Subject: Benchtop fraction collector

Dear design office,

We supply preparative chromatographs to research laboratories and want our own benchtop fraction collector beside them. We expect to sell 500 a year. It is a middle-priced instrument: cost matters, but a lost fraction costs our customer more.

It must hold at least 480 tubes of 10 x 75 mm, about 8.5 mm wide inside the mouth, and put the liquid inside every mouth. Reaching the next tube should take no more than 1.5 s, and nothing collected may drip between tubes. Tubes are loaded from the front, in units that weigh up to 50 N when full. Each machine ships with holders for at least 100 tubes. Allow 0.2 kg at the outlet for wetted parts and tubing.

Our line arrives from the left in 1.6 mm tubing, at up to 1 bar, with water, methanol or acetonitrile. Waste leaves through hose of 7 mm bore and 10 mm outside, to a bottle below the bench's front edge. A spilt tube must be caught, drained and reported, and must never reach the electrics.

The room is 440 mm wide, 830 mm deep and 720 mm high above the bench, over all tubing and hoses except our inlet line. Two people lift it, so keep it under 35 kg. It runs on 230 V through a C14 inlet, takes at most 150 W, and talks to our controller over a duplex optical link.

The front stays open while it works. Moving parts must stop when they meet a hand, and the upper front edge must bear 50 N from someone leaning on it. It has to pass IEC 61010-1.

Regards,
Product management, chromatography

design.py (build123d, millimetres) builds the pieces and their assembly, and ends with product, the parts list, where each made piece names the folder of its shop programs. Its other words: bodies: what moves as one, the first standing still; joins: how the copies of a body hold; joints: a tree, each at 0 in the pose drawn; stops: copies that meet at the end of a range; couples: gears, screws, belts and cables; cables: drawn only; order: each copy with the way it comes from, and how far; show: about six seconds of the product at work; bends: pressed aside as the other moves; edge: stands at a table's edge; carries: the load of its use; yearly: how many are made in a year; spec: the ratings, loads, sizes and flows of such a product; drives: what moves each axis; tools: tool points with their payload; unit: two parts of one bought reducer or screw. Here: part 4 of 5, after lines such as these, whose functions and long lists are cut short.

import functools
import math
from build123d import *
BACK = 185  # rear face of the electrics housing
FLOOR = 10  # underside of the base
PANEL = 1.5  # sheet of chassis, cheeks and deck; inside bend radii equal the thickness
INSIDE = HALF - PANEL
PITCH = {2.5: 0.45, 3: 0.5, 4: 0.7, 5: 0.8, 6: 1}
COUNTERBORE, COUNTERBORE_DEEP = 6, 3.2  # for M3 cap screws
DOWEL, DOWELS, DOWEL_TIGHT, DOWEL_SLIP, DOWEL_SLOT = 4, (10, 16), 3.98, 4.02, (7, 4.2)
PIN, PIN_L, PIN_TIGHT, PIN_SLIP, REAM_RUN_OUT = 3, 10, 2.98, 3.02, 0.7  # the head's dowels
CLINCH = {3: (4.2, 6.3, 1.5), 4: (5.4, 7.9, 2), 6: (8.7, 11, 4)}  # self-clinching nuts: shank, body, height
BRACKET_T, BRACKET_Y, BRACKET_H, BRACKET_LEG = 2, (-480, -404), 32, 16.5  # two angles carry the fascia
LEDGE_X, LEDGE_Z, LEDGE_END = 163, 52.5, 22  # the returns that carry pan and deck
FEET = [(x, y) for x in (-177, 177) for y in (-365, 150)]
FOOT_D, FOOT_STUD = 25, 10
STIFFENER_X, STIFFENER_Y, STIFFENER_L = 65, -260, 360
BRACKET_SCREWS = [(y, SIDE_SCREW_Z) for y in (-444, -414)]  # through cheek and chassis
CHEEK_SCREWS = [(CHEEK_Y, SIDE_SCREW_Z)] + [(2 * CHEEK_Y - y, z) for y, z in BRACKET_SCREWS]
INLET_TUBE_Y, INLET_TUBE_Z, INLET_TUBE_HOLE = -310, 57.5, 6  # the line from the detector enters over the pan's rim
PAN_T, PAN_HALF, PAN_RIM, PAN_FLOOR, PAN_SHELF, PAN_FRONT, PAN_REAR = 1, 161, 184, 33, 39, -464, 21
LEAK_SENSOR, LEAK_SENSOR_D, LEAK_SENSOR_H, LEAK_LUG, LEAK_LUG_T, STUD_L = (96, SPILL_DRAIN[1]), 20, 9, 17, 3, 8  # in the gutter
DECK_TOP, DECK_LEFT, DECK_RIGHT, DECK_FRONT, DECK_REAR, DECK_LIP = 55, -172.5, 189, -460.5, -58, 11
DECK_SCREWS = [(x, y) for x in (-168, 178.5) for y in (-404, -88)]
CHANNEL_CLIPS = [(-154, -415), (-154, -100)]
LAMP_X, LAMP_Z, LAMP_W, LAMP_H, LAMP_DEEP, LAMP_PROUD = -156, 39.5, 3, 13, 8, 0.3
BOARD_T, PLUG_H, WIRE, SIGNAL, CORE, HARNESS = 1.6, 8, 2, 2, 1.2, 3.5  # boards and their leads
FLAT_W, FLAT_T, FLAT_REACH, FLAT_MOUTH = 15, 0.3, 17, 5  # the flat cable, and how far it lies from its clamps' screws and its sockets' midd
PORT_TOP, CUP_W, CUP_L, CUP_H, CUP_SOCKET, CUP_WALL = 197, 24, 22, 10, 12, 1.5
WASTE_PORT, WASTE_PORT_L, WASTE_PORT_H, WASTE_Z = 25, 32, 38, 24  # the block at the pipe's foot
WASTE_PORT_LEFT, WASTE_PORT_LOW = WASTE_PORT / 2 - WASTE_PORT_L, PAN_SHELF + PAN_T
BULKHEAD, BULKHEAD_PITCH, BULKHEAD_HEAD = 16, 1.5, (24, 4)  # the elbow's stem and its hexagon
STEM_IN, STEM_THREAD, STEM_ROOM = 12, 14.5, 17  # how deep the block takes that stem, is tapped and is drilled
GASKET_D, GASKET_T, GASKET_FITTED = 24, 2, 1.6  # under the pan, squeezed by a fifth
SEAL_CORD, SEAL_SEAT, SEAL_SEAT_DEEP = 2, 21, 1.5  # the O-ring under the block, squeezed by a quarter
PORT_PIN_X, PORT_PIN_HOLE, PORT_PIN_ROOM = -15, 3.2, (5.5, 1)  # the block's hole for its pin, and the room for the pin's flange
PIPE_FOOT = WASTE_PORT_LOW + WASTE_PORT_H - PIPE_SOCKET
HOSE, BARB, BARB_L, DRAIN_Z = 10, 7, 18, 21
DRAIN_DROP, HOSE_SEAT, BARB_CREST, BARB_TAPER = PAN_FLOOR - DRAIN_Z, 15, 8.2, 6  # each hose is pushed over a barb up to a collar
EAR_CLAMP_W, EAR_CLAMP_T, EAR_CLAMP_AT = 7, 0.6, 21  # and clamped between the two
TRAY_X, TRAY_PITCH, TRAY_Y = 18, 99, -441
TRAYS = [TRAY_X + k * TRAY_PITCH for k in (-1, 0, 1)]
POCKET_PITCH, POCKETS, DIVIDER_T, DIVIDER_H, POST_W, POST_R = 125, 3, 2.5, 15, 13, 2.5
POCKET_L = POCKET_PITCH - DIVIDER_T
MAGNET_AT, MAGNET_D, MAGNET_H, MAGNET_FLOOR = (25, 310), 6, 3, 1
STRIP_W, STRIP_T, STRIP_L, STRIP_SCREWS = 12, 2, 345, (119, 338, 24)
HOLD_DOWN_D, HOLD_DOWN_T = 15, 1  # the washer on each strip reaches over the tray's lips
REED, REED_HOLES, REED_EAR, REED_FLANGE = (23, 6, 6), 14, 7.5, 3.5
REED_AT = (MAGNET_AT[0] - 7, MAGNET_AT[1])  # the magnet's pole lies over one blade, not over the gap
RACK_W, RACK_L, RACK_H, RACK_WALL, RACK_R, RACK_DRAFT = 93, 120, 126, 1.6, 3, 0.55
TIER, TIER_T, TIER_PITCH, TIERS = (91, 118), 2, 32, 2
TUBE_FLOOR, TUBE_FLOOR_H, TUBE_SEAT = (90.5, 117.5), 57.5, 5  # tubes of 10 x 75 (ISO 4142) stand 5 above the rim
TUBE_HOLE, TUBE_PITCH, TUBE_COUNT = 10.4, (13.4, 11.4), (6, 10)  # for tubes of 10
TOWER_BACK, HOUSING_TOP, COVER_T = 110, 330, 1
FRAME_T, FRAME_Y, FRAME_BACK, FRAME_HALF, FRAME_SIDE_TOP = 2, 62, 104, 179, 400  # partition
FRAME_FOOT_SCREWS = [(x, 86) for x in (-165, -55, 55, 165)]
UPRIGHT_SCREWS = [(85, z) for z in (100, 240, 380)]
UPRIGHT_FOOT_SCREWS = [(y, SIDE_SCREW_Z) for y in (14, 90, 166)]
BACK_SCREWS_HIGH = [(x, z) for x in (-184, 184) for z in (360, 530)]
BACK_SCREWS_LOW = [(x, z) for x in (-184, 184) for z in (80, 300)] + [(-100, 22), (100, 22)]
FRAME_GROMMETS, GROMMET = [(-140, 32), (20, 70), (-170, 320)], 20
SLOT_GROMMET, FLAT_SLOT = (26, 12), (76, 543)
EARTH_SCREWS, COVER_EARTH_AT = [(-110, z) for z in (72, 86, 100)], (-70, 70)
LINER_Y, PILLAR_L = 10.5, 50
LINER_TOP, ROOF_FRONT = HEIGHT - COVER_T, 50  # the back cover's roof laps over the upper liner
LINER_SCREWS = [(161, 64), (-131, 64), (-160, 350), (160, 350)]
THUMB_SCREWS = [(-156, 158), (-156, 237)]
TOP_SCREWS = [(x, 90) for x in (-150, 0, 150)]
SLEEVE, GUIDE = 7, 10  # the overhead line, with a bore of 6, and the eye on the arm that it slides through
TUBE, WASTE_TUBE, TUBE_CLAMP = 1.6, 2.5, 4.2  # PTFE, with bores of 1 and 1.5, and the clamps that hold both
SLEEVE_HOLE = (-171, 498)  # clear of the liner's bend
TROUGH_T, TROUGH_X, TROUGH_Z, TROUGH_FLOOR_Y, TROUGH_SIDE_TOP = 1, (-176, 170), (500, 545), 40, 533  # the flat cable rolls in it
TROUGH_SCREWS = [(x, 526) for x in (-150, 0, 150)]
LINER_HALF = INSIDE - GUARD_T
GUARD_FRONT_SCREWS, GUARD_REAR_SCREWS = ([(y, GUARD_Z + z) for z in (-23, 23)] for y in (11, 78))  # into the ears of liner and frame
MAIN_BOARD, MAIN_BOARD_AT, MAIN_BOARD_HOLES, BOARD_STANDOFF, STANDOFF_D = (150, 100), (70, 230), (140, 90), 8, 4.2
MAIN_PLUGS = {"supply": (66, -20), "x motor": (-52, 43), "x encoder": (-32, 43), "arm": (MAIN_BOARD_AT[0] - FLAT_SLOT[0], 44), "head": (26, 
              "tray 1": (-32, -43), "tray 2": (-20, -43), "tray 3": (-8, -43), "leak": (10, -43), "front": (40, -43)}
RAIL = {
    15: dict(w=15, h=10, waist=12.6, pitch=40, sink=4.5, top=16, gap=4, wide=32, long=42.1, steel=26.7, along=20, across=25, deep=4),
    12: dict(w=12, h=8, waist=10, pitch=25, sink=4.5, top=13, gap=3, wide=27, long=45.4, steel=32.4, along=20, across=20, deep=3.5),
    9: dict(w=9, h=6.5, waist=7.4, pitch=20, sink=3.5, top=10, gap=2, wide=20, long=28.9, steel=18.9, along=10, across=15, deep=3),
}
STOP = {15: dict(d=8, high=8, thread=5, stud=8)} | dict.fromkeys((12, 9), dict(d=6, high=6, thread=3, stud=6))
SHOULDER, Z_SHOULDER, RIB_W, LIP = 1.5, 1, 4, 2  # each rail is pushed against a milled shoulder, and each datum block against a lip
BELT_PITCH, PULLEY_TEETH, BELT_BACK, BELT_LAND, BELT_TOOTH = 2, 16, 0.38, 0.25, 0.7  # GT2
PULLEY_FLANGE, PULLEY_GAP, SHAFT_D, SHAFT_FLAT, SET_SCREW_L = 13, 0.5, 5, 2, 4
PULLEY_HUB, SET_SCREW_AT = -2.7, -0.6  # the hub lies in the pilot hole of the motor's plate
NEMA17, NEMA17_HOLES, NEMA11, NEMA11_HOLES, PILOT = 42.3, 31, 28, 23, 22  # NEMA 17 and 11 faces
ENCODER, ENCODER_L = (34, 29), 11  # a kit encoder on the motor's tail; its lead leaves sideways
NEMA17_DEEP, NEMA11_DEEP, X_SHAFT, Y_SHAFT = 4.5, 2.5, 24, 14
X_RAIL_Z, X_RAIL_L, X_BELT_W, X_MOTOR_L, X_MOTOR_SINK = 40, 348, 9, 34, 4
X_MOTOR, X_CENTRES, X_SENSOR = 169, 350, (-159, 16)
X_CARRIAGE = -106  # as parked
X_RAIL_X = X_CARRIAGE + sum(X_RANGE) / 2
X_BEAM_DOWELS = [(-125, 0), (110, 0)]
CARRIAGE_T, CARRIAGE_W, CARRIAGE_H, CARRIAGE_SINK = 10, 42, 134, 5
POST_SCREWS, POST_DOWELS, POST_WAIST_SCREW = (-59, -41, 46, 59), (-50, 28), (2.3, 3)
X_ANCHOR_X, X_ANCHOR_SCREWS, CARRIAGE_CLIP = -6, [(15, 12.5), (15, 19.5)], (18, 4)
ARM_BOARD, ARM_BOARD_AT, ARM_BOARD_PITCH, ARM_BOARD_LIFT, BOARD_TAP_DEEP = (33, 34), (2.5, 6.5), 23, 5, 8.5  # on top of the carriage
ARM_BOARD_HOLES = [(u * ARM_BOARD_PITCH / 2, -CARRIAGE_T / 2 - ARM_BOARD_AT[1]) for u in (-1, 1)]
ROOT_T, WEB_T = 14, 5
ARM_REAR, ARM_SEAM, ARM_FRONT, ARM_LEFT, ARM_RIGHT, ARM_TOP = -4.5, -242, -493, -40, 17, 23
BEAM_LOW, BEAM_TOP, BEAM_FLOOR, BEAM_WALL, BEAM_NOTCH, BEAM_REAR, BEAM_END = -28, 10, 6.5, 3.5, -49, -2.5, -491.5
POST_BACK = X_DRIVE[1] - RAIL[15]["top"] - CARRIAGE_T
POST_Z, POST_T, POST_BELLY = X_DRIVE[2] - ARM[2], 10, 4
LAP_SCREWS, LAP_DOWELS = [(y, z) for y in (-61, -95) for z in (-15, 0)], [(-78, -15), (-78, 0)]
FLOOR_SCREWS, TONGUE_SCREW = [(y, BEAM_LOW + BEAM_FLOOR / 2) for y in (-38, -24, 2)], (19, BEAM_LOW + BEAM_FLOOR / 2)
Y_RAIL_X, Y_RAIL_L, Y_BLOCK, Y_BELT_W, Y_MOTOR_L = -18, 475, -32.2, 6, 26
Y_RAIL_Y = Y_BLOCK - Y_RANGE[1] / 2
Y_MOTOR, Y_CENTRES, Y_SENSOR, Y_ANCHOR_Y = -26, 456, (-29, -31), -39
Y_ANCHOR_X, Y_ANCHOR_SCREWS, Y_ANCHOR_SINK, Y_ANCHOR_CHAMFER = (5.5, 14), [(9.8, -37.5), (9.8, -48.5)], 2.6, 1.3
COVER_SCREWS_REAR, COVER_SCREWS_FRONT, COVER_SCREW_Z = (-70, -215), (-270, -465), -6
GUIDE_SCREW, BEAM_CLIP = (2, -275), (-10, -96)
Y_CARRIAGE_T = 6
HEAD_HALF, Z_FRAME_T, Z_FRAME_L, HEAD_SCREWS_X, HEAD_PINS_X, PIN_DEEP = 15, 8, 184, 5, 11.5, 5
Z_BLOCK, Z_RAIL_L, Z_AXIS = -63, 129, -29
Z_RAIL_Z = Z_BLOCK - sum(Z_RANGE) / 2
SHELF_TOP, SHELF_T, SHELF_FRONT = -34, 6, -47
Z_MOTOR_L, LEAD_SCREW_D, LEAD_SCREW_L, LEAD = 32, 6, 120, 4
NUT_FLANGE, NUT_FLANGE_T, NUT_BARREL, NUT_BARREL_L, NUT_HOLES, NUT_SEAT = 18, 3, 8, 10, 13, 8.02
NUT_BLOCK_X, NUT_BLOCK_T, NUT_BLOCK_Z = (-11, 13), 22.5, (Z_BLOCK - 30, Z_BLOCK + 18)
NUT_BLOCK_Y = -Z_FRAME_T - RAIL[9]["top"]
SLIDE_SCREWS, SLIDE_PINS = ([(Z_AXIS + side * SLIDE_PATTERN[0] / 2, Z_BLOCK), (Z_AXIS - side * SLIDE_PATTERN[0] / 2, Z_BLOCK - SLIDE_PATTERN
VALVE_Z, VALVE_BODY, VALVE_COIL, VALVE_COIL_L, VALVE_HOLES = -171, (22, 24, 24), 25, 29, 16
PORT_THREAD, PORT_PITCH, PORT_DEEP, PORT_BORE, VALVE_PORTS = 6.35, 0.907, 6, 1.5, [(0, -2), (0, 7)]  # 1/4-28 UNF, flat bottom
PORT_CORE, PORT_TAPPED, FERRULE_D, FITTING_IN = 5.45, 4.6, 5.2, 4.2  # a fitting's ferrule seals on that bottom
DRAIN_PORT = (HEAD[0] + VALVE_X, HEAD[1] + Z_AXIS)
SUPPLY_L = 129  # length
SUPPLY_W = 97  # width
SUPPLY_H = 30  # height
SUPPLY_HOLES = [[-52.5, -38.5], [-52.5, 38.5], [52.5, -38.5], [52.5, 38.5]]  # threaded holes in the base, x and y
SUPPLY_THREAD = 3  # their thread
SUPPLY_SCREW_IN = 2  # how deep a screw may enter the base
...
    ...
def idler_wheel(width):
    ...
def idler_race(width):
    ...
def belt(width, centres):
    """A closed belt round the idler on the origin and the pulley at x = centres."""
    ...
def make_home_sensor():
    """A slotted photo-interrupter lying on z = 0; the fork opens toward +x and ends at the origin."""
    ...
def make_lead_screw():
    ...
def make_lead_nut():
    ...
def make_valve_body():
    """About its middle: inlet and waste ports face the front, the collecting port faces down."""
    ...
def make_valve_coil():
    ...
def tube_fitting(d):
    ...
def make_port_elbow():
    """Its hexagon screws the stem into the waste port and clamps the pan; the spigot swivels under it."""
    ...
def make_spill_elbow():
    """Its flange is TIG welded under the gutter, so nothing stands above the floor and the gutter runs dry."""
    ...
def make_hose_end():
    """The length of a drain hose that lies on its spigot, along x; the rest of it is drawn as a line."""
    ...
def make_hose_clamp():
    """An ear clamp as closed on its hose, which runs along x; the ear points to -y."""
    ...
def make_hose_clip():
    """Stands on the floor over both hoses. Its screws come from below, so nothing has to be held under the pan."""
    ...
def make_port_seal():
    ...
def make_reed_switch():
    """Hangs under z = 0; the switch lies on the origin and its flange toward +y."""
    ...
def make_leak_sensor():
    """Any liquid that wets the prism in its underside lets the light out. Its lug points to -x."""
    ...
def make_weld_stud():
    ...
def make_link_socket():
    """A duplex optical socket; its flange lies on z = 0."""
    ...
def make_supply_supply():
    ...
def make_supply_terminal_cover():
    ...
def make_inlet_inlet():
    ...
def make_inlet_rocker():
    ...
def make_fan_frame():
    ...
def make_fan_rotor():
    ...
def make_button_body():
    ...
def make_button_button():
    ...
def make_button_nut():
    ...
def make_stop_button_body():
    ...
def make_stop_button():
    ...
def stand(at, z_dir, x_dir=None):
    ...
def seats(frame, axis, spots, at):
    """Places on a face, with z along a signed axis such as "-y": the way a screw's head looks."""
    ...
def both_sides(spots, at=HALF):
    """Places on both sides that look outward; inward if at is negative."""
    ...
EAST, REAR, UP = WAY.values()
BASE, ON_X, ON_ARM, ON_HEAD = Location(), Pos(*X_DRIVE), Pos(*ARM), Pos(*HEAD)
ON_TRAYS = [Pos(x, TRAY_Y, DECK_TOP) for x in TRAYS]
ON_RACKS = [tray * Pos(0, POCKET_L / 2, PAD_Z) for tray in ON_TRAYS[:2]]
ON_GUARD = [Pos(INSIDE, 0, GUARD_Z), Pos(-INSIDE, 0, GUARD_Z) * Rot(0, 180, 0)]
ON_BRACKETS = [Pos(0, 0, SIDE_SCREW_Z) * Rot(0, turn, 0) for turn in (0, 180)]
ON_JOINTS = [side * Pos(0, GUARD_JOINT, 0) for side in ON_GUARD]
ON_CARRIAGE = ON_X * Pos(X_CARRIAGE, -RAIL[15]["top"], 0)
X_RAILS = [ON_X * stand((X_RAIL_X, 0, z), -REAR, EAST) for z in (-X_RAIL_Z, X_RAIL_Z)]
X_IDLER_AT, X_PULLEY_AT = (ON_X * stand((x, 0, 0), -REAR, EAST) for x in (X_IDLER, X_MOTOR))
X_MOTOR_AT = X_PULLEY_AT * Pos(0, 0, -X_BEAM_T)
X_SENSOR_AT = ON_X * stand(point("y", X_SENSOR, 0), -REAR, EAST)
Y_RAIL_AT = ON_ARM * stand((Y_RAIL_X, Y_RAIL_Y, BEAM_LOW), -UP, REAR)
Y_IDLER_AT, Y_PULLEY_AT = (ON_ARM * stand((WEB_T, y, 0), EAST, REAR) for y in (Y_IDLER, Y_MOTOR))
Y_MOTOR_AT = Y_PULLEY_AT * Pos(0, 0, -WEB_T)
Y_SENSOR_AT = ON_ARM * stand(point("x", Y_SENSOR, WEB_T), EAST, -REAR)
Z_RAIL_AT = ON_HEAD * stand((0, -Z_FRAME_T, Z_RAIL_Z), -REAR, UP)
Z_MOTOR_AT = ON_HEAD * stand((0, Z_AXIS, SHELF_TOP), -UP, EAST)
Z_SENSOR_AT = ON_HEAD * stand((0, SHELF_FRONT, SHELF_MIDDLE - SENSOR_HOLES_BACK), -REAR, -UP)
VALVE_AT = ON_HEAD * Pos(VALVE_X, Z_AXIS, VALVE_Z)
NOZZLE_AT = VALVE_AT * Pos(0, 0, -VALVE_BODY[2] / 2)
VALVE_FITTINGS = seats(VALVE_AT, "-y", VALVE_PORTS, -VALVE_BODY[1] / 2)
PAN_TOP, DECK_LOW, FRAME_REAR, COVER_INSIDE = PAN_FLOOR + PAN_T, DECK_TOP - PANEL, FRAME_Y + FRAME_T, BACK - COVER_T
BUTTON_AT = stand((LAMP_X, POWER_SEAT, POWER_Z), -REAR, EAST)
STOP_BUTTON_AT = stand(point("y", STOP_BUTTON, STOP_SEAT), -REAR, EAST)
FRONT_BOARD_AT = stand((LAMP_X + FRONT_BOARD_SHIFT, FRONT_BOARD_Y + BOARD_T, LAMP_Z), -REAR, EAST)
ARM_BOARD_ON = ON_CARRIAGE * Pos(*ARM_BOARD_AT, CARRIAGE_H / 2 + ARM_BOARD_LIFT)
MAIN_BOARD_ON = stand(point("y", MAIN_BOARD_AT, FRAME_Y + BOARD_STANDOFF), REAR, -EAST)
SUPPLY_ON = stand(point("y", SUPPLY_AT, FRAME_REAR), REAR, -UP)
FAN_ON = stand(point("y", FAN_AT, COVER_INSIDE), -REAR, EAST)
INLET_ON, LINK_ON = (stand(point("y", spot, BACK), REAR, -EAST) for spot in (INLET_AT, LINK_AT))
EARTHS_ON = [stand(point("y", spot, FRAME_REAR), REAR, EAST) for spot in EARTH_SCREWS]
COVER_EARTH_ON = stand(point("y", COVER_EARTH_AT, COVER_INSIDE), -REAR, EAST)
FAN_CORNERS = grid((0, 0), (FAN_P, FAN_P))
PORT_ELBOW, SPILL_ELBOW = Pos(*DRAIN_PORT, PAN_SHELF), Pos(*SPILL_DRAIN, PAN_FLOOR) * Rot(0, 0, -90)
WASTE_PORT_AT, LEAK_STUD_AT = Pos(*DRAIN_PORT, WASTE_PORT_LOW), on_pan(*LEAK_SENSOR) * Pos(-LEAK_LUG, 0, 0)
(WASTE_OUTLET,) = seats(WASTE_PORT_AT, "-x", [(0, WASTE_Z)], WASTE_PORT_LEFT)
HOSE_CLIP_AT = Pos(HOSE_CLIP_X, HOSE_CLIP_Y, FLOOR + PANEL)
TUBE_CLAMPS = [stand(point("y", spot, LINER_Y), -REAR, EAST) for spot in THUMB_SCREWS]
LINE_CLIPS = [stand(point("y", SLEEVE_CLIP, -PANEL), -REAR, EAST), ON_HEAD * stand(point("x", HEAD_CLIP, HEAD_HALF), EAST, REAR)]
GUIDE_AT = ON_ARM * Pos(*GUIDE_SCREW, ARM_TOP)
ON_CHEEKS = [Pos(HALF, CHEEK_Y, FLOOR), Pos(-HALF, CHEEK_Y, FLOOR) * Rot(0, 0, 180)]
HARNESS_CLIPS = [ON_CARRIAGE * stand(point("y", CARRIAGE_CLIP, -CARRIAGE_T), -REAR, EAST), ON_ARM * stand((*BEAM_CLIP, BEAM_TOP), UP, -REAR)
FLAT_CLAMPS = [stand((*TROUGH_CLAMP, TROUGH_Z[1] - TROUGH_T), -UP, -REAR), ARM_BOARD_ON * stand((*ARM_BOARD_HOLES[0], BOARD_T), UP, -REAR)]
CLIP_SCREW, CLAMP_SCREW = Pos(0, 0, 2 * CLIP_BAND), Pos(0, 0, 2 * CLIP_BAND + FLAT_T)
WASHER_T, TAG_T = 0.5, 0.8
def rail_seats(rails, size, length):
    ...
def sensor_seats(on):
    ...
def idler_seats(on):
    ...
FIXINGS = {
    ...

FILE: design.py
    "x pulley": ("x rotor", "Set screw M3x4", seats(X_PULLEY_AT, "+y", [(0, SET_SCREW_AT)], SHAFT_FLAT + SET_SCREW_L)),
    "x idler plate": ("frame", "Button screw M3x10", idler_seats(X_IDLER_AT)),
    "x idler": ("frame", "Button screw M3x16", [X_IDLER_AT * Pos(0, 0, race_length(X_BELT_W))]),
    "x sensor": ("frame", "Button screw M3x10", sensor_seats(X_SENSOR_AT)),
    "x blocks": ("arm", "Cap screw M3x8", seats(ON_CARRIAGE, "-y", X_BLOCK_SCREWS, CARRIAGE_SINK - CARRIAGE_T)),
    "x anchor": ("arm", "Tapping screw 2.9x13", seats(ON_CARRIAGE, "-y", X_ANCHOR_SCREWS, CARRIAGE_SINK - CARRIAGE_T)),
    "carriage clip": ("arm", "Button screw M3x8", [HARNESS_CLIPS[0] * CLIP_SCREW]),
    "beam clip": ("arm", "Button screw M3x6", [HARNESS_CLIPS[1] * CLIP_SCREW]),
    "post": ("arm", "Button screw M5x18", seats(ON_ARM, "-y", ROOT_SCREWS, POST_BACK - POST_T)),
    "post waist": ("arm", "Button screw M4x20", seats(ON_ARM, "-y", ROOT_WAIST_SCREW, POST_FRONT)),
    "lap": ("arm", "Countersunk screw M5x12", seats(ON_ARM, "+x", LAP_SCREWS, WEB_T)),
    "floor": ("arm", "Countersunk screw M3x12", seats(ON_ARM, "+x", FLOOR_SCREWS, WEB_T)),
    "tongue": ("arm", "Countersunk screw M3x20", seats(ON_ARM, "+x", [TONGUE_SCREW], ROOT_T)),
    "y motor": ("arm", "Countersunk screw M3x8", seats(ON_ARM, "+x", Y_MOTOR_SCREWS, WEB_T)),
    "y pulley": ("y rotor", "Set screw M3x4", seats(Y_PULLEY_AT, "+y", [(0, SET_SCREW_AT)], SHAFT_FLAT + SET_SCREW_L)),
    "y rail": ("arm", "Cap screw M3x10", rail_seats([Y_RAIL_AT], 12, Y_RAIL_L)),
    "y idler plate": ("arm", "Button screw M3x10", idler_seats(Y_IDLER_AT)),
    "y idler": ("arm", "Button screw M3x12", [Y_IDLER_AT * Pos(0, 0, race_length(Y_BELT_W))]),
    "y sensor": ("arm", "Button screw M3x10", sensor_seats(Y_SENSOR_AT)),
    "arm board": ("arm", "Button screw M3x14", [FLAT_CLAMPS[1] * CLAMP_SCREW] + seats(ARM_BOARD_ON, "+z", ARM_BOARD_HOLES[1:], BOARD_T)),
    "arm covers": ("arm", "Button screw M3x6", seats(ON_ARM, "-x", [(y, COVER_SCREW_Z) for y in COVER_SCREWS_REAR + COVER_SCREWS_FRONT], ARM_LEFT)),
    "guide": ("arm", "Button screw M3x6", [GUIDE_AT * CLIP_SCREW]),
    "y block": ("head", "Cap screw M3x6", seats(ON_HEAD, "-z", Y_BLOCK_SCREWS, COUNTERBORE_DEEP)),
    "y anchor": ("head", "Tapping screw 2.9x9.5", seats(ON_HEAD, "-z", on_head(Y_ANCHOR_SCREWS), Y_ANCHOR_SINK)),
    "z frame": ("head", "Cap screw M3x8", seats(ON_HEAD, "+z", Z_FRAME_TOP_SCREWS, Y_CARRIAGE_T - COUNTERBORE_DEEP)),
    "shelf": ("head", "Cap screw M3x12", seats(ON_HEAD, "+y", SHELF_REAR_SCREWS, -COUNTERBORE_DEEP)),
    "z rail": ("head", "Cap screw M3x8", rail_seats([Z_RAIL_AT], 9, Z_RAIL_L)),
    "z motor": ("head", "Button screw M2.5x8", seats(ON_HEAD, "-z", Z_MOTOR_SCREWS, SHELF_TOP - SHELF_T)),
    "z sensor": ("head", "Button screw M3x10", sensor_seats(Z_SENSOR_AT)),
    "head clip": ("head", "Button screw M3x8", [LINE_CLIPS[1] * CLIP_SCREW]),
    "nut": ("slide", "Button screw M2.5x8", seats(ON_HEAD, "+z", NUT_SCREWS, NUT_BLOCK_Z[1] + NUT_FLANGE_T)),
    "z block": ("slide", "Cap screw M3x25", seats(ON_HEAD, "-y", Z_BLOCK_SCREWS, NUT_BLOCK_Y - NUT_BLOCK_T)),
    "z slide": ("slide", "Button screw M3x8", seats(ON_HEAD, "+x", SLIDE_SCREWS, HEAD_HALF)),
    "valve": ("slide", "Button screw M3x6", seats(ON_HEAD, "+x", VALVE_SCREWS, HEAD_HALF)),
}
# Every nut that is pressed into a sheet: the sheet, the kind, and the places
CLINCHED = [
    ("Chassis-1", "Clinch nut M6", seats(BASE, "+z", FEET, FLOOR + PANEL)),
    ("Chassis-1", "Clinch nut M3", both_sides(UPRIGHT_FOOT_SCREWS, PANEL - INSIDE) + seats(BASE, "-z", DECK_SCREWS, LEDGE_Z - PANEL) + seats(BASE, "-y", BACK_SCREWS_LOW[-2:], COVER_INSIDE - PANEL)),
    ("Chassis-1", "Clinch nut M4", both_sides(CHEEK_SCREWS, PANEL - INSIDE)),
    *[(f"Fascia bracket-{k}", "Clinch nut M4", seats(on, "-x", [(y, 0) for y, _ in BRACKET_SCREWS], INSIDE - PANEL - BRACKET_T)) for k, on in enumerate(ON_BRACKETS, 1)],
    ("Deck-1", "Hard clinch nut M3", seats(BASE, "-z", STRIP_NUTS, DECK_LOW)),
    ("Rear frame-1", "Clinch nut M3", seats(BASE, "+y", LINER_SCREWS + THUMB_SCREWS + TROUGH_SCREWS, FRAME_REAR) + seats(BASE, "-z", TOP_SCREWS, LINER_TOP - PANEL - FRAME_T)),
    ("Rear frame-1", "Clinch nut M4", both_sides(UPRIGHT_SCREWS, FRAME_T - INSIDE) + both_sides(GUARD_REAR_SCREWS, FRAME_T - LINER_HALF)
     + seats(BASE, "+z", FRAME_FOOT_SCREWS, FLOOR + PANEL + FRAME_T) + seats(BASE, "-y", EARTH_SCREWS, FRAME_Y)),
    *[(upright, "Clinch nut M3", [place for spots, face in ((BACK_SCREWS_HIGH, TOWER_BACK), (BACK_SCREWS_LOW[:-2], BACK)) for place in seats(BASE, "-y", [s for s in spots if s[0] * side > 0], face - COVER_T - PANEL)])
      for upright, side in (("Left upright-1", -1), ("Right upright-1", 1))],
    ("Upper liner-1", "Clinch nut M3", seats(BASE, "+y", [SLEEVE_CLIP], 0)),
    ("Upper liner-1", "Clinch nut M4", both_sides(GUARD_FRONT_SCREWS, PANEL - LINER_HALF)),
    ("Cable trough-1", "Clinch nut M3", seats(BASE, "+z", [TROUGH_CLAMP], TROUGH_Z[1])),
    ("Front arm cover-1", "Clinch nut M3", seats(ON_ARM, "-z", [GUIDE_SCREW], ARM_TOP - COVER_T)),
]
STANDARDS = {"Button": "ISO7380", "Cap": "ISO4762", "Countersunk": "ISO10642", "Set": "ISO4026", "Tapping": "TAPPING"}


def standard(kind):
    head, _, size = kind.split()
    return f"{STANDARDS[head]} {size}"


def screws(kind):
    return [place * screw(standard(kind)) for _, used, places in FIXINGS.values() if used == kind for place in places]


def clinch_nuts(kind):
    return [place * clinch_nut(int(kind[-1])) for _, used, places in CLINCHED if used == kind for place in places]


def copies(places, piece):
    return [place * piece for place in places]


if __name__ == "__main__":
    assembly = Compound(children=[
        # base
        BASE * make_chassis(),  # Chassis-1
        *copies([Pos(side * STIFFENER_X, STIFFENER_Y, FLOOR + PANEL) for side in (-1, 1)], make_stiffener()),  # Stiffener
        *copies([Pos(x, y, FLOOR) for x, y in FEET], make_foot()),  # Foot
        *copies(ON_CHEEKS, make_cheek()),  # Cheek
        *copies([seats(cheek, "+x", [CHEEK_INLET], 0)[0] for cheek in ON_CHEEKS], grommet(INLET_TUBE_HOLE, PANEL, 1)),  # Cheek grommet
        BASE * make_pan(),  # Spill pan-1
        BASE * make_right_pan_side(),  # Right pan side-1
        BASE * make_left_pan_side(),  # Left pan side-1
        *copies([on_pan(*spot) for spot in CHANNEL_CLIPS], make_channel_clip()),  # Channel clip
        LEAK_STUD_AT * make_weld_stud(),  # Weld stud-1
        WASTE_PORT_AT * Pos(PORT_PIN_X, 0, 0) * make_weld_stud(),  # Weld pin-1
        on_pan(*LEAK_SENSOR) * make_leak_sensor(),  # Leak sensor-1
        BASE * make_deck(),  # Deck-1
        *copies(ON_TRAYS, make_guide_strip()),  # Guide strip
        *copies(ON_TRAYS, make_detent_spring()),  # Detent spring
        *copies([tray * Pos(0, STRIP_SCREWS[0], STRIP_T) for tray in ON_TRAYS], ring(HOLD_DOWN_D, 3.2, 0, HOLD_DOWN_T)),  # Strip washer
        *copies([tray * Pos(*REED_AT, -PANEL) for tray in ON_TRAYS], make_reed_switch()),  # Tray sensor
        *copies(seats(BASE, "-z", tray_spots(REED_STUDS), DECK_TOP), ring(3, 0, 0, STUD_L)),  # Clinch stud
        *copies(seats(BASE, "-z", tray_spots(REED_STUDS), DECK_LOW - REED_FLANGE) + [LEAK_STUD_AT * Pos(0, 0, LEAK_LUG_T)], nut(3, 5.5, 2.4)),  # Nut M3
        *copies(ON_BRACKETS, make_fascia_bracket()),  # Fascia bracket
        BASE * make_fascia(),  # Fascia-1
        Pos(LAMP_X, bow_y(LAMP_X) - LAMP_PROUD, LAMP_Z) * make_light_guide(),  # Light guide-1
        FRONT_BOARD_AT * make_front_board(),  # Front board-1
        BUTTON_AT * make_button_body(),  # Power button body-1
        BUTTON_AT * make_button_button(),  # Power button-1
        BUTTON_AT * make_button_nut(),  # Power button nut-1
        STOP_BUTTON_AT * make_stop_button_body(),  # Stop button body-1
        STOP_BUTTON_AT * make_stop_button(),  # Stop button-1
        STOP_BUTTON_AT * Pos(0, 0, -BUTTON_PANEL - STOP_NUT[1]) * nut(STOP_BARREL + 0.08, *STOP_NUT),  # Stop button nut-1
        # drains
        PORT_ELBOW * make_port_elbow(),  # Port elbow-1
        PORT_ELBOW * ring(GASKET_D, BULKHEAD, -GASKET_T, 0),  # Drain gasket-1
        WASTE_PORT_AT * Pos(0, 0, SEAL_SEAT_DEEP / 2) * make_port_seal(),  # Port seal-1
        SPILL_ELBOW * make_spill_elbow(),  # Spill elbow-1
        *copies([on * Pos(HOSE_SEAT, 0, -DRAIN_DROP) for on in (PORT_ELBOW, SPILL_ELBOW)], make_hose_end()),  # Drain hose
        *copies([on * Pos(EAR_CLAMP_AT, 0, -DRAIN_DROP) for on in (PORT_ELBOW, SPILL_ELBOW)], make_hose_clamp()),  # Hose clamp
        HOSE_CLIP_AT * make_hose_clip(),  # Hose clip-1
        WASTE_PORT_AT * make_waste_port(),  # Waste port-1
        Pos(*DRAIN_PORT, PIPE_FOOT) * make_drain_pipe(),  # Drain pipe-1
        Pos(*DRAIN_PORT, PORT_TOP) * make_drain_cup(),  # Drain cup-1
        # trays and racks
        *copies(ON_TRAYS, make_tray()),  # Tray
        *copies(ON_TRAYS, make_handle()),  # Tray handle
        *copies([tray * Pos(*MAGNET_AT, MAGNET_FLOOR) for tray in ON_TRAYS], ring(MAGNET_D, 0, 0, MAGNET_H)),  # Tray magnet
        *copies(ON_RACKS, make_rack_box()),  # Rack box
        *copies([rack * Pos(0, 0, RACK_WALL + TUBE_FLOOR_H) for rack in ON_RACKS], make_rack_floor()),  # Rack floor
        *copies([rack * Pos(0, 0, RACK_WALL + TUBE_FLOOR_H + (k + 1) * TIER_PITCH) for rack in ON_RACKS for k in range(TIERS)], make_rack_tier()),  # Rack tier
        *copies(ON_RACKS, make_rack_rim()),  # Rack rim
        # tower and guard
        BASE * make_rear_frame(),  # Rear frame-1
        BASE * make_right_upright(),  # Right upright-1
        BASE * make_left_upright(),  # Left upright-1
        BASE * make_back_cover(),  # Back cover-1
        *copies(seats(BASE, "-y", LINER_SCREWS + THUMB_SCREWS, FRAME_Y), make_pillar()),  # Liner pillar
        BASE * make_lower_liner(),  # Lower liner-1
        BASE * make_upper_liner(),  # Upper liner-1
        *copies(TUBE_CLAMPS, p_clip(TUBE_CLAMP)),  # Tube clamp
        *copies([clamp * CLIP_SCREW for clamp in TUBE_CLAMPS], make_thumb_screw()),  # Thumb screw
        *copies(LINE_CLIPS, p_clip(SLEEVE)),  # Sleeve clip
        stand(point("y", SLEEVE_HOLE, -PANEL), -REAR, UP) * slot_grommet(PANEL),  # Liner grommet-1
        *copies(ON_GUARD, make_guard_side()),  # Guard side
        *copies(ON_JOINTS, make_guard_joint()),  # Guard joint
        *copies(ON_JOINTS, make_guard_wing()),  # Guard wing
        BASE * make_smoked_front(),  # Smoked front-1
        # electrics
        SUPPLY_ON * make_supply_supply(),  # Power supply-1
        SUPPLY_ON * make_supply_terminal_cover(),  # Terminal cover-1
        *copies(seats(BASE, "-y", SUPPLY_SCREWS, FRAME_Y), ring(7, 3.2, 0, WASHER_T)),  # Washer M3
        *copies(seats(BASE, "+y", grid(MAIN_BOARD_AT, MAIN_BOARD_HOLES), FRAME_Y), ring(STANDOFF_D, 3, 0, BOARD_STANDOFF)),  # Board standoff
        MAIN_BOARD_ON * make_main_board(),  # Main board-1
        *copies([*EARTHS_ON, COVER_EARTH_ON], make_earth_tag()),  # Earth tag
        *copies([*EARTHS_ON, COVER_EARTH_ON], ring(8, 4.3, TAG_T, TAG_T + WASHER_T)),  # Lock washer
        INLET_ON * make_inlet_inlet(),  # Mains inlet-1
        INLET_ON * make_inlet_rocker(),  # Mains switch rocker-1
        LINK_ON * make_link_socket(),  # Link socket-1
        FAN_ON * make_fan_frame(),  # Fan frame-1
        FAN_ON * make_fan_rotor(),  # Fan rotor-1
        *copies(seats(FAN_ON, "+z", FAN_CORNERS, FAN_FL) + [COVER_EARTH_ON * Pos(0, 0, TAG_T + WASHER_T)], nut(4, 7, 3.2)),  # Nut M4
        *copies(seats(BASE, "-y", FRAME_GROMMETS, FRAME_Y), grommet(GROMMET, FRAME_T)),  # Frame grommet

        stand(point("y", FLAT_SLOT, FRAME_Y), -REAR, EAST) * slot_grommet(FRAME_T),  # Slot grommet-1
        BASE * make_cable_trough(),  # Cable trough-1
        *copies(FLAT_CLAMPS, make_flat_clamp()),  # Flat cable clamp
        *copies(HARNESS_CLIPS, p_clip(HARNESS)),  # Cable clip
        # X drive
        ON_X * make_x_beam(),  # X beam-1
        *copies(seats(BASE, "-y", on_frame(X_BEAM_DOWELS), FRAME_REAR) + seats(ON_ARM, "+x", LAP_DOWELS, -BEAM_FLOOR), dowel(DOWEL, DOWELS[0])),  # Short dowel
        *copies(X_RAILS, rail(15, X_RAIL_L)),  # X rail
        *copies([on * Pos(X_CARRIAGE - X_RAIL_X, 0, 0) for on in X_RAILS], rail_block(15)),  # X block
        *copies(seats(ON_X, "-y", X_STOP_PINS, 0), stop_pin(15)),  # X stop pin
        X_MOTOR_AT * encoded_stepper(X_MOTOR_L),  # X motor-1
        X_MOTOR_AT * stepper_shaft(X_MOTOR_L, X_SHAFT),  # X motor shaft-1
        X_PULLEY_AT * pulley(X_BELT_W),  # X pulley-1
        *copies([X_IDLER_AT, Y_IDLER_AT], make_idler_plate()),  # Idler plate
        X_IDLER_AT * idler_race(X_BELT_W),  # X idler bearing-1
        X_IDLER_AT * idler_wheel(X_BELT_W),  # X idler-1
        X_IDLER_AT * belt(X_BELT_W, X_CENTRES),  # X belt-1
        *copies([X_SENSOR_AT, Y_SENSOR_AT, Z_SENSOR_AT], make_home_sensor()),  # Home sensor
        ON_CARRIAGE * make_x_carriage(),  # X carriage-1
        ON_CARRIAGE * make_x_anchor(),  # X belt anchor-1
        # arm
        *copies(seats(ON_CARRIAGE, "-y", [(0, z) for z in POST_DOWELS], DOWELS[1] / 2 - CARRIAGE_T), dowel(DOWEL, DOWELS[1])),  # Long dowel
        ON_ARM * make_arm_root(),  # Arm root-1
        ON_ARM * make_arm_beam(),  # Arm beam-1
        Y_RAIL_AT * rail(12, Y_RAIL_L),  # Y rail-1
        Y_RAIL_AT * Pos(Y_BLOCK - Y_RAIL_Y, 0, 0) * rail_block(12),  # Y block-1
        *copies(seats(ON_ARM, "-z", Y_STOP_PINS, BEAM_LOW - SHOULDER), stop_pin(12)),  # Y stop pin
        Y_MOTOR_AT * encoded_stepper(Y_MOTOR_L),  # Y motor-1
        Y_MOTOR_AT * stepper_shaft(Y_MOTOR_L, Y_SHAFT),  # Y motor shaft-1
        Y_PULLEY_AT * pulley(Y_BELT_W),  # Y pulley-1
        Y_IDLER_AT * idler_race(Y_BELT_W),  # Y idler bearing-1
        Y_IDLER_AT * idler_wheel(Y_BELT_W),  # Y idler-1
        Y_IDLER_AT * belt(Y_BELT_W, Y_CENTRES),  # Y belt-1
        *copies(seats(ON_CARRIAGE, "+z", ARM_BOARD_SCREWS, CARRIAGE_H / 2), ring(6, 3.2, 0, ARM_BOARD_LIFT)),  # Board spacer
        ARM_BOARD_ON * make_arm_board(),  # Arm board-1
        ON_ARM * make_rear_arm_cover(),  # Rear arm cover-1
        ON_ARM * make_front_arm_cover(),  # Front arm cover-1
        GUIDE_AT * p_clip(GUIDE),  # Sleeve guide-1
        # head
        ON_HEAD * make_y_carriage(),  # Y carriage-1
        ON_ARM * make_y_anchor(),  # Y belt anchor-1
        ON_HEAD * make_z_frame(),  # Z frame-1
        ON_HEAD * make_motor_shelf(),  # Motor shelf-1
        *copies(seats(ON_HEAD, "+y", SHELF_PINS, 0.5 - Z_FRAME_T - PIN_DEEP) + seats(ON_HEAD, "+z", Z_FRAME_TOP_PINS, 0.5 - PIN_DEEP) + seats(ON_HEAD, "-x", SLIDE_PINS, HEAD_HALF), dowel(PIN, PIN_L)),  # Head dowel
        Z_RAIL_AT * rail(9, Z_RAIL_L),  # Z rail-1
        Z_RAIL_AT * Pos(Z_BLOCK - Z_RAIL_Z, 0, 0) * rail_block(9),  # Z block-1
        *copies(seats(ON_HEAD, "-y", Z_STOP_PINS, -Z_FRAME_T), stop_pin(9)),  # Z stop pin
        Z_MOTOR_AT * stepper_case(NEMA11, Z_MOTOR_L, NEMA11_HOLES, 2.5, NEMA11_DEEP, LEAD_SCREW_D),  # Z motor-1
        Z_MOTOR_AT * make_lead_screw(),  # Z lead screw-1
        ON_HEAD * Pos(0, Z_AXIS, NUT_BLOCK_Z[1]) * make_lead_nut(),  # Z lead nut-1
        ON_HEAD * make_nut_block(),  # Nut block-1
        ON_HEAD * make_z_slide(),  # Z slide-1
        VALVE_AT * make_valve_body(),  # Valve body-1
        VALVE_AT * stand((-VALVE_BODY[0] / 2, 0, 0), -EAST) * make_valve_coil(),  # Valve coil-1
        VALVE_FITTINGS[0] * tube_fitting(TUBE),  # Inlet fitting-1
        *copies([VALVE_FITTINGS[1], WASTE_OUTLET], tube_fitting(WASTE_TUBE)),  # Waste fitting
        NOZZLE_AT * make_nozzle(),  # Nozzle-1
        # fasteners
        *clinch_nuts("Clinch nut M3"),  # Clinch nut M3
        *clinch_nuts("Clinch nut M4"),  # Clinch nut M4
        *clinch_nuts("Clinch nut M6"),  # Clinch nut M6
        *clinch_nuts("Hard clinch nut M3"),  # Hard clinch nut M3
        *screws("Button screw M2.5x8"),  # Button screw M2.5x8
        *screws("Button screw M3x4"),  # Button screw M3x4
        *screws("Button screw M3x6"),  # Button screw M3x6
        *screws("Button screw M3x8"),  # Button screw M3x8
        *screws("Button screw M3x10"),  # Button screw M3x10
        *screws("Button screw M3x12"),  # Button screw M3x12
        *screws("Button screw M3x14"),  # Button screw M3x14
        *screws("Button screw M3x16"),  # Button screw M3x16
        *screws("Button screw M4x6"),  # Button screw M4x6
        *screws("Button screw M4x8"),  # Button screw M4x8
        *screws("Button screw M4x10"),  # Button screw M4x10
        *screws("Button screw M4x14"),  # Button screw M4x14
        *screws("Button screw M4x20"),  # Button screw M4x20
        *screws("Button screw M5x18"),  # Button screw M5x18
        *screws("Cap screw M3x6"),  # Cap screw M3x6
        *screws("Cap screw M3x8"),  # Cap screw M3x8
        *screws("Cap screw M3x10"),  # Cap screw M3x10
        *screws("Cap screw M3x12"),  # Cap screw M3x12
        *screws("Cap screw M3x25"),  # Cap screw M3x25
        *screws("Cap screw M5x10"),  # Cap screw M5x10
        *screws("Countersunk screw M3x8"),  # Countersunk screw M3x8
        *screws("Countersunk screw M3x12"),  # Countersunk screw M3x12
        *screws("Countersunk screw M3x20"),  # Countersunk screw M3x20
        *screws("Countersunk screw M5x12"),  # Countersunk screw M5x12
        *screws("Tapping screw 2.2x6.5"),  # Tapping screw 2.2x6.5
        *screws("Tapping screw 2.9x9.5"),  # Tapping screw 2.9x9.5
        *screws("Tapping screw 2.9x13"),  # Tapping screw 2.9x13
        *screws("Set screw M3x4"),  # Set screw M3x4
    ])


# ---------------------------------------------------------------- product
CHARCOAL, WHITE, GREY = "#3a3c40 paint", "#f2f2f4 paint", "#8b8d94 paint"
MILKY, BLACK, BLACK_ANODISED = "translucent white plastic", "#141416 plastic", "#1b1b1f anodised"
STEEL, STAINLESS, PLATE, ALLOY_SHEET = "steel DC01", "stainless steel 304", "aluminium 6061-T6", "aluminium 5052-H32"
FOR_STAINLESS_SHEET = {"material": "stainless steel 420", "finish": "stainless steel"}  # hardened, so that it clinches into the deck
MADE = {
    "Chassis": (STEEL, CHARCOAL), "Stiffener": (STEEL, CHARCOAL), "Cheek": (STEEL, CHARCOAL), "Fascia bracket": (STEEL, "zinc steel"),
    "Spill pan": (STAINLESS, "stainless steel"), "Right pan side": (STAINLESS, "stainless steel"), "Left pan side": (STAINLESS, "stainless steel"),
    "Deck": (STAINLESS, "stainless steel"), "Guide strip": (STAINLESS, "stainless steel"),
    "Channel clip": (STAINLESS, "stainless steel"), "Detent spring": ("stainless spring steel 301", "stainless steel"),
    "Fascia": ("PC-ABS V0", "#3a3c40 plastic"), "Light guide": ("acrylic", "#19e04a plastic"),
    "Drain cup": ("PP", MILKY), "Drain pipe": ("PP", MILKY), "Waste port": ("PP", MILKY), "Hose clip": ("PA12", BLACK),
    "Tray": ("PP", BLACK), "Tray handle": ("PP", "#505257 plastic"), "Rack box": ("PP", MILKY), "Rack rim": ("PP", MILKY), "Rack tier": ("PP", "clear"), "Rack floor": ("PP", "clear"),
    "Rear frame": (STEEL, "zinc steel"), "Right upright": (STEEL, CHARCOAL), "Left upright": (STEEL, CHARCOAL), "Back cover": (STEEL, GREY),
    "Lower liner": (STEEL, WHITE), "Upper liner": (STEEL, WHITE), "Cable trough": (STEEL, "zinc steel"),
    "Guard side": ("aluminium 6063-T6", GREY), "Guard joint": ("acetal (POM)", BLACK), "Guard wing": (ALLOY_SHEET, GREY), "Smoked front": ("acrylic", "#140e20 translucent gloss plastic"),
    "X beam": (PLATE, "aluminium"), "X carriage": (PLATE, "aluminium"), "Idler plate": (PLATE, "aluminium"), "X belt anchor": ("PA12", BLACK),
    "Arm root": ("aluminium 7075-T6", "aluminium"), "Arm beam": ("aluminium 6063-T6", "aluminium"), "Y belt anchor": ("PA12", BLACK),
    "Rear arm cover": (ALLOY_SHEET, WHITE), "Front arm cover": (ALLOY_SHEET, WHITE),
    "Y carriage": (PLATE, BLACK_ANODISED), "Z frame": (PLATE, BLACK_ANODISED), "Motor shelf": (PLATE, BLACK_ANODISED),
    "Nut block": (PLATE, BLACK_ANODISED), "Z slide": (ALLOY_SHEET, BLACK_ANODISED), "Nozzle": ("PP", BLACK),
    "Main board": ("FR4", "green"), "Arm board": ("FR4", "green"), "Front board": ("FR4", "green"),
}


def thread(d, start, end, male=False, pitch=None):
    return {"male": male, "d": d, "pitch": pitch or PITCH[d], "from": list(start), "to": list(end)}


def tapped(d, spots, face, bottom):
    return [thread(d, (*spot, face), (*spot, bottom)) for spot in spots]


def bought(name, material, finish, grams, threads=(), **words):
    return {"bought": name, "material": material, "finish": finish, "grams": grams, **({"threads": list(threads)} if threads else {}), **words}


def guide(axis, size, length, kind, grams_a_mm, block_grams):
    s, pin, name = RAIL[size], STOP[size], f"profile rail and carriage miniature {size}, {kind}, {length} long, stainless"
    block_threads = tapped(3, grid((0, 0), (s["along"], s["across"])), s["top"], s["top"] - s["deep"])
    return {
        f"{axis} rail": bought(name, "stainless steel 420", "ground steel", round(grams_a_mm * length)),
        f"{axis} block": bought(name, "stainless steel 420", "ground steel", block_grams, block_threads),
        f"{axis} stop pin": bought(f"steel stop pin with urethane jacket, {pin['d']} x {pin['high']}, stud M{pin['thread']}", "stainless steel 303", "black rubber", 2,
                                   [thread(pin["thread"], (0, 0, 0), (0, 0, -pin["stud"]), True)]),
    }


def belt_drive(axis, length, torque, grams, shaft_grams, width, centres):
    motor = f"stepper motor NEMA 17 x {length}, 24 V, 1 A, {torque} N m, with 200-line kit encoder, {ENCODER_L} high"
    idler = f"toothed idler GT2, {PULLEY_TEETH} teeth, {width} mm belt, on two ball bearings, bore 3"
    return {
        f"{axis} motor": bought(motor, "laminated steel", "black paint", grams, tapped(3, grid((0, 0), (NEMA17_HOLES, NEMA17_HOLES)), 0, -NEMA17_DEEP)),
        f"{axis} motor shaft": bought(motor, "stainless steel 303", "ground steel", shaft_grams),
        f"{axis} pulley": bought(f"toothed belt wheel for GT2 x {width}, {PULLEY_TEETH} teeth, bore {SHAFT_D}, short hub tapped M3", "aluminium 6061", "aluminium", 3, [thread(3, (0, SHAFT_FLAT, SET_SCREW_AT), (0, PULLEY_FLANGE / 2, SET_SCREW_AT))]),
        f"{axis} idler": bought(idler, "aluminium 6061", "aluminium", 1),
        f"{axis} idler bearing": bought(idler, "stainless steel 420", "ground steel", 1.3),
        f"{axis} belt": bought(f"timing belt GT2, {width} wide, {2 * centres + PULLEY_TEETH * BELT_PITCH} long, endless", "rubber", "black rubber", round(0.003 * width * centres), flexible=True),
    }


Z_DRIVE = f"lead screw stepper motor NEMA 11 x {Z_MOTOR_L}, 24 V, 0.67 A, 0.06 N m, lead screw {LEAD_SCREW_D} x {LEAD} with nut"
VALVE = "three-way diaphragm solenoid valve 24 V 2.6 W, PEEK and FFKM, ports 1/4-28, brass inserts M3"
SUPPLY, MAINS = "enclosed power supply 24 V 108 W, 4.5 A, 129 x 97 x 30", "IEC appliance inlet with switch and fuse, C14, 10 A, snap-in, 1 mm"
FAN, PUSH = "axial fan 60 x 60 x 25, 24 V, 38 m3/h", "panel push button 12 mm, momentary, flush, 2 A"
STOP_SWITCH = f"panel stop button {STOP_BARREL} mm, latching, red head of {STOP_HEAD[0]}, one normally closed contact that is forced open"
VALVE_HALF = [v / 2 for v in VALVE_BODY]
VALVE_THREADS = (
    [thread(3, (VALVE_HALF[0], v * VALVE_HOLES / 2, 0), (VALVE_HALF[0] - 5, v * VALVE_HOLES / 2, 0)) for v in (-1, 1)]
    + [thread(PORT_THREAD, point("y", spot, -VALVE_HALF[1]), point("y", spot, PORT_DEEP - VALVE_HALF[1]), pitch=PORT_PITCH) for spot in VALVE_PORTS]
    + [thread(PORT_THREAD, (0, 0, -VALVE_HALF[2]), (0, 0, PORT_DEEP - VALVE_HALF[2]), pitch=PORT_PITCH)]
)
PIECES = {name: {"folder": name.lower().replace(" ", "_"), "material": material, "finish": finish} for name, (material, finish) in MADE.items()}
PIECES["Detent spring"]["flexible"] = True
PIECES["Tray"]["set"] = True
PIECES["Nozzle"]["threads"] = [thread(PORT_THREAD, (0, 0, 0), (0, 0, PORT_DEEP), True, PORT_PITCH)]
PIECES["Waste port"]["threads"] = [thread(BULKHEAD, (0, 0, SEAL_SEAT_DEEP), (0, 0, STEM_THREAD), pitch=BULKHEAD_PITCH), thread(PORT_THREAD, (WASTE_PORT_LEFT, 0, WASTE_Z), (WASTE_PORT_LEFT + PORT_TAPPED, 0, WASTE_Z), pitch=PORT_PITCH)]
PIECES |= {kind: {"bought": standard(kind), "finish": "stainless steel"} for _, kind, _ in FIXINGS.values()}
PIECES |= guide("X", 15, X_RAIL_L, "standard", 1.06, 59) | guide("Y", 12, Y_RAIL_L, "long", 0.65, 54) | guide("Z", 9, Z_RAIL_L, "standard", 0.38, 16)
PIECES |= belt_drive("X", X_MOTOR_L, 0.33, 227, 8, X_BELT_W, X_CENTRES) | belt_drive("Y", Y_MOTOR_L, 0.21, 170, 5, Y_BELT_W, Y_CENTRES)
PIECES |= {
    **{f"Clinch nut M{d}": {"bought": f"CLINCH M{d}"} for d in CLINCH},
    "Hard clinch nut M3": {"bought": "CLINCH M3", **FOR_STAINLESS_SHEET},
    "Clinch stud": {"bought": f"STUD M3x{STUD_L}", **FOR_STAINLESS_SHEET},
    "Weld stud": bought(f"capacitor-discharge weld stud M3 x {STUD_L}, ISO 13918 PT", STAINLESS, "stainless steel", 0.5, [thread(3, (0, 0, 2), (0, 0, STUD_L), True)]),
    "Weld pin": bought(f"capacitor-discharge weld pin 3 x {STUD_L}, without thread, ISO 13918 UT", STAINLESS, "stainless steel", 0.5),
    "Nut M3": {"bought": "ISO4032 M3"},
    "Board standoff": {"bought": f"STANDOFF M3x{BOARD_STANDOFF}"},
    "Nut M4": {"bought": "ISO4032 M4"},
    "Washer M3": {"bought": "ISO7089 M3"},
    "Short dowel": {"bought": f"ISO2338 {DOWEL}x{DOWELS[0]}"},
    "Long dowel": {"bought": f"ISO2338 {DOWEL}x{DOWELS[1]}"},
    "Head dowel": {"bought": f"ISO2338 {PIN}x{PIN_L}"},
    "Tray magnet": {"bought": f"MAGNET {MAGNET_D}x{MAGNET_H}"},
    "Foot": bought(f"rubber foot {FOOT_D} x {FLOOR} with stud M6", "rubber NBR", "black rubber", 9, [thread(6, (0, 0, 0), (0, 0, FOOT_STUD), True)]),
    "Strip washer": bought(f"large washer 3.2 x {HOLD_DOWN_D} x {HOLD_DOWN_T}", STAINLESS, "stainless steel", 1.3),
    "Board spacer": bought(f"nylon spacer sleeve 3.2 x 6 x {ARM_BOARD_LIFT}", "PA6", "white plastic", 0.1),
    "Liner pillar": bought(f"hexagon standoff M3 x {PILLAR_L}, male and female", "brass", "nickel", 11, [thread(3, (0, 0, 0), (0, 0, -6), True), thread(3, (0, 0, PILLAR_L), (0, 0, PILLAR_L - 8))]),
    "Thumb screw": bought("knurled thumb screw M3 x 8", "stainless steel 303", "stainless steel", 4, [thread(3, (0, 0, 0), (0, 0, -8), True)]),
    "Tube clamp": bought(f"stainless P-clip {TUBE_CLAMP}", STAINLESS, "stainless steel", 2),
    "Sleeve clip": bought(f"nylon P-clip {SLEEVE}", "PA6", "white plastic", 0.4),
    "Sleeve guide": bought(f"nylon P-clip {GUIDE}", "PA6", "white plastic", 0.4),
    "Cable clip": bought(f"nylon P-clip {HARNESS}", "PA6", "white plastic", 0.3),
    "Flat cable clamp": bought(f"nylon clamp for a flat cable of {FLAT_W}, one screw M3", "PA6", "white plastic", 0.5),
    "Frame grommet": bought(f"rubber grommet for a hole of {GROMMET}, panel {FRAME_T}", "rubber EPDM", "black rubber", 1),
    **{f"{name} grommet": bought(f"oval rubber grommet for a slot of {SLOT_GROMMET[0]} x {SLOT_GROMMET[1]}, panel {panel}", "silicone", "white rubber", 1.2) for name, panel in (("Slot", FRAME_T), ("Liner", PANEL))},
    "Cheek grommet": bought(f"rubber grommet for a hole of {INLET_TUBE_HOLE}, panel {PANEL}", "rubber EPDM", "black rubber", 0.2),
    "Lock washer": bought("toothed lock washer M4, DIN 6797 A", "stainless spring steel 301", "stainless steel", 0.1),
    "Earth tag": bought("ring terminal M4, 1.5 mm2", "copper", "tin", 1),
    "Port elbow": bought(f"swivel elbow M16 x 1.5, barbed for hose {BARB}", "PP", MILKY, 5, [thread(BULKHEAD, (0, 0, 0), (0, 0, PAN_T + STEM_IN), True, BULKHEAD_PITCH)]),
    "Port seal": {"bought": f"ORING {BULKHEAD}x{SEAL_CORD}", "material": "rubber EPDM"},
    "Spill elbow": bought(f"weld-on drain elbow with flange, barbed for hose {BARB}", "stainless steel 316", "stainless steel", 16),
    "Drain hose": bought(f"silicone hose {BARB} x {HOSE}", "silicone", MILKY, 0.8),
    "Hose clamp": bought(f"stepless ear hose clamp for a hose of {HOSE}, {EAR_CLAMP_W} wide", STAINLESS, "stainless steel", 1.4),
    "Drain gasket": bought(f"flat rubber gasket {BULKHEAD} x {GASKET_D} x {GASKET_T}", "rubber EPDM", "black rubber", 0.6),
    **{f"{line} fitting": bought(f"flangeless tube fitting 1/4-28 for tube {d}", "PEEK", BLACK, 0.8, [thread(PORT_THREAD, (0, 0, 0), (0, 0, -FITTING_IN), True, PORT_PITCH)])
       for line, d in (("Inlet", TUBE), ("Waste", WASTE_TUBE))},
    "Valve body": bought(VALVE, "PEEK", "#b9b7b2 plastic", 16, VALVE_THREADS),
    "Valve coil": bought(VALVE, "steel and copper", "#1d2a24 paint", 75),
    "Z motor": bought(Z_DRIVE, "laminated steel", "black paint", 95, tapped(2.5, grid((0, 0), (NEMA11_HOLES, NEMA11_HOLES)), 0, -NEMA11_DEEP)),
    "Z lead screw": bought(Z_DRIVE, "stainless steel 303", "rolled steel", 41),
    "Z lead nut": bought(Z_DRIVE, "acetal (POM)", BLACK, 1.2),
    "Home sensor": bought("slotted optical sensor 5 V, gap 6, with logic output", "PC", BLACK, 1.5),
    "Tray sensor": bought("reed switch in a flanged case, normally open, 0.5 A", "PA6-GF30", BLACK, 2),
    "Leak sensor": bought("optical leak sensor 5 V in a solvent-proof PFA case, three wires, open collector", "PTFE", "white plastic", 6),
    "Link socket": bought("duplex optical link transceiver 5 V, snap-in", "PBT-GF30", BLACK, 6),
    "Power supply": bought(SUPPLY, "aluminium 5052", "aluminium", 340, tapped(SUPPLY_THREAD, SUPPLY_HOLES, 0, SUPPLY_SCREW_IN)),
    "Terminal cover": bought(SUPPLY, "PC", "clear", 2),
    "Mains inlet": bought(MAINS, "PA6", "black plastic", 27),
    "Mains switch rocker": bought(MAINS, "PC", "black plastic", 1.5),
    "Fan frame": bought(FAN, "PBT-GF30", "black plastic", 37.7),
    "Fan rotor": bought(FAN, "PBT-GF30", "dark grey plastic", 26),
    "Power button body": bought(PUSH, "aluminium", BLACK_ANODISED, 5, [thread(BUTTON_BARREL, (0, 0, 0), (0, 0, -BUTTON_THREAD_L), True, 0.75)]),
    "Power button": bought(PUSH, "aluminium", BLACK_ANODISED, 0.8),
    "Power button nut": bought(PUSH, "brass", "nickel", 1.1, [thread(BUTTON_BARREL, (0, 0, -BUTTON_PANEL), (0, 0, -BUTTON_PANEL - 3), pitch=0.75)]),
    "Stop button body": bought(STOP_SWITCH, "PA6-GF30", BLACK, 8, [thread(STOP_BARREL, (0, 0, 0), (0, 0, -STOP_THREAD_L), True, 1)]),
    "Stop button": bought(STOP_SWITCH, "PBT-GF30", "#c4161c plastic", 9),
    "Stop button nut": bought(STOP_SWITCH, "brass", "nickel", 2.8, [thread(STOP_BARREL, (0, 0, 0), (0, 0, STOP_NUT[1]), pitch=1)]),
}


def each(piece, *numbers):
    """Names of copies: those numbered, or the only one."""
    return [f"{piece}-{n}" for n in numbers or (1,)]


def every(piece, count):
    return each(piece, *range(1, count + 1))


def single(*pieces):
    return [f"{piece}-1" for piece in pieces]


def numbered(rows):
    """The names of the copies in each row of a table of fasteners."""
    counts, names = {}, []
    for _, kind, places in rows:
        first = counts.get(kind, 0) + 1
        counts[kind] = first + len(places) - 1
        names.append(each(kind, *range(first, counts[kind] + 1)))
    return names


SCREW_NAMES = dict(zip(FIXINGS, numbered(FIXINGS.values())))
CLINCH_NAMES = [(sheet, names, places) for (sheet, _, places), names in zip(CLINCHED, numbered(CLINCHED))]
TRAY_NUMBERS = range(1, len(TRAYS) + 1)


def rack_copies(k):
    return each("Rack box", k) + each("Rack floor", k) + each("Rack tier", *range(TIERS * (k - 1) + 1, TIERS * k + 1)) if k <= len(ON_RACKS) else []


def rack_rim(k):
    return each("Rack rim", k) if rack_copies(k) else []


BODIES = {
    "frame": single("Chassis"),
    "arm": every("X block", 2) + every("Long dowel", 2) + each("Short dowel", 3, 4) + every("Y stop pin", 2) + every("Board spacer", 2) + each("Idler plate", 2) + each("Home sensor", 2) + every("Cable clip", 2) + each("Flat cable clamp", 2)
    + single("X carriage", "X belt anchor", "Arm root", "Arm beam", "Y rail", "Y motor", "Y idler bearing", "Y belt", "Arm board", "Rear arm cover", "Front arm cover", "Sleeve guide") + CLINCH_NAMES[-1][1],
    "head": every("Z stop pin", 2) + every("Head dowel", 4) + each("Home sensor", 3) + each("Sleeve clip", 2) + single("Y block", "Y carriage", "Y belt anchor", "Z frame", "Motor shelf", "Z rail", "Z motor"),
    "slide": each("Head dowel", 5, 6) + single("Inlet fitting", "Waste fitting", "Z block", "Z lead nut", "Nut block", "Z slide", "Valve body", "Valve coil", "Nozzle"),
    "x rotor": single("X motor shaft", "X pulley"), "x idler": single("X idler"),
    "y rotor": single("Y motor shaft", "Y pulley"), "y idler": single("Y idler"),
    "z rotor": single("Z lead screw"),
    **{f"tray {k}": each("Tray", k) + each("Tray handle", k) + each("Tray magnet", k) + rack_copies(k) + rack_rim(k) for k in TRAY_NUMBERS},
    "fan": single("Fan rotor"), "button": single("Power button"), "stop button": single("Stop button"), "rocker": single("Mains switch rocker"),
}
for joint, (body, _, _) in FIXINGS.items():
    BODIES[body] += SCREW_NAMES[joint]


def spot(on, *at):
    """A point of a placed piece, in the product."""
    return [round(v, 3) for v in (on * Pos(*at or (0, 0, 0))).position]


def way(on, *direction):
    return [round(b - a, 3) for a, b in zip(spot(on), spot(on, *direction))]


def hinge(name, on, place, **words):
    return {"name": name, "type": "hinge", "on": on, "moves": name, "at": spot(place), "axis": way(place, 0, 0, 1), **words}


def slide(name, on, moves, place, axis, travel, **words):
    return {"name": name, "type": "slide", "on": on, "moves": moves, "at": spot(place), "axis": list(axis), "range": list(travel), **words}


def over(tray, pocket, column, row):
    """The axes' values that put the nozzle over a tube."""
    x = TRAYS[tray] + (column - (TUBE_COUNT[0] - 1) / 2) * TUBE_PITCH[0]
    y = TRAY_Y + pocket * POCKET_PITCH + POCKET_L / 2 + (row - (TUBE_COUNT[1] - 1) / 2) * TUBE_PITCH[1]
    return {"x": round(x - DRAIN_PORT[0], 2), "y": round(DRAIN_PORT[1] - y, 2)}


# ---------------------------------------------------------------- cables and tubing
def ends(body, at, direction):
    return [body, [round(v, 2) for v in at], [round(v, 3) for v in direction.normalized()]]


def laid(body, d, *corners):
    """A run of straights, with a bend of four diameters or more at each corner."""
    spots = [Vector(*c) for c in corners]
    points = [ends(body, spots[0], spots[1] - spots[0])]
    for k in range(1, len(spots) - 1):
        before, after = spots[k] - spots[k - 1], spots[k + 1] - spots[k]
        room = min(before.length * (0.95 if k == 1 else 0.48), after.length * (0.95 if k == len(spots) - 2 else 0.48))
        reach = min(room, max(4 * d, 6) * math.tan(math.radians(before.get_angle(after)) / 2))
        points += [ends(body, spots[k] - before.normalized() * reach, before), ends(body, spots[k] + after.normalized() * reach, after)]
    return points + [ends(body, spots[-1], spots[-1] - spots[-2])]


def arched(body, *through, first=None, last=None):
    """A free curve through its points."""
    spots = [Vector(*p) for p in through]
    ways = [(b - a).normalized() for a, b in zip(spots, spots[1:])]
    tangents = [first or ways[0], *[a + b for a, b in zip(ways, ways[1:])], last or ways[-1]]
    return [ends(body, at, direction) for at, direction in zip(spots, tangents)]


def cable(d, finish, *legs):
    return {"d": d, "finish": finish, "through": [p for leg in legs for p in leg]}


def lead(body, d, finish, *corners):
    return cable(d, finish, laid(body, d, *corners))


def pair(*corners):
    """Two fixed cores side by side, out and back."""
    return [lead("frame", CORE, finish, *[Vector(*c) + Vector(1, 1, 1) * (side * 0.4 * CORE) for c in corners]) for side, finish in ((-1, "black plastic"), (1, "dark grey plastic"))]


def plug(name, lift=PLUG_H):
    return spot(MAIN_BOARD_ON, *MAIN_PLUGS[name], BOARD_T + lift)


def into(name, *corners, lift=PLUG_H + 14):
    """A way that ends in a plug of the main board."""
    return (*corners, plug(name, lift), plug(name))


def terminal(number, lift=0):
    """The supply's terminals: live, neutral, earth, two of 0 V, two of 24 V."""
    return spot(SUPPLY_ON, SUPPLY_L / 2 - 2 + lift, 3 - SUPPLY_W / 2 + (number + 0.5) * SUPPLY_PITCH, SUPPLY_H - 12)


def tab(x, y, lift=0):
    return spot(INLET_ON, x, y, -INLET_BEHIND - INLET_TAB_L - lift)
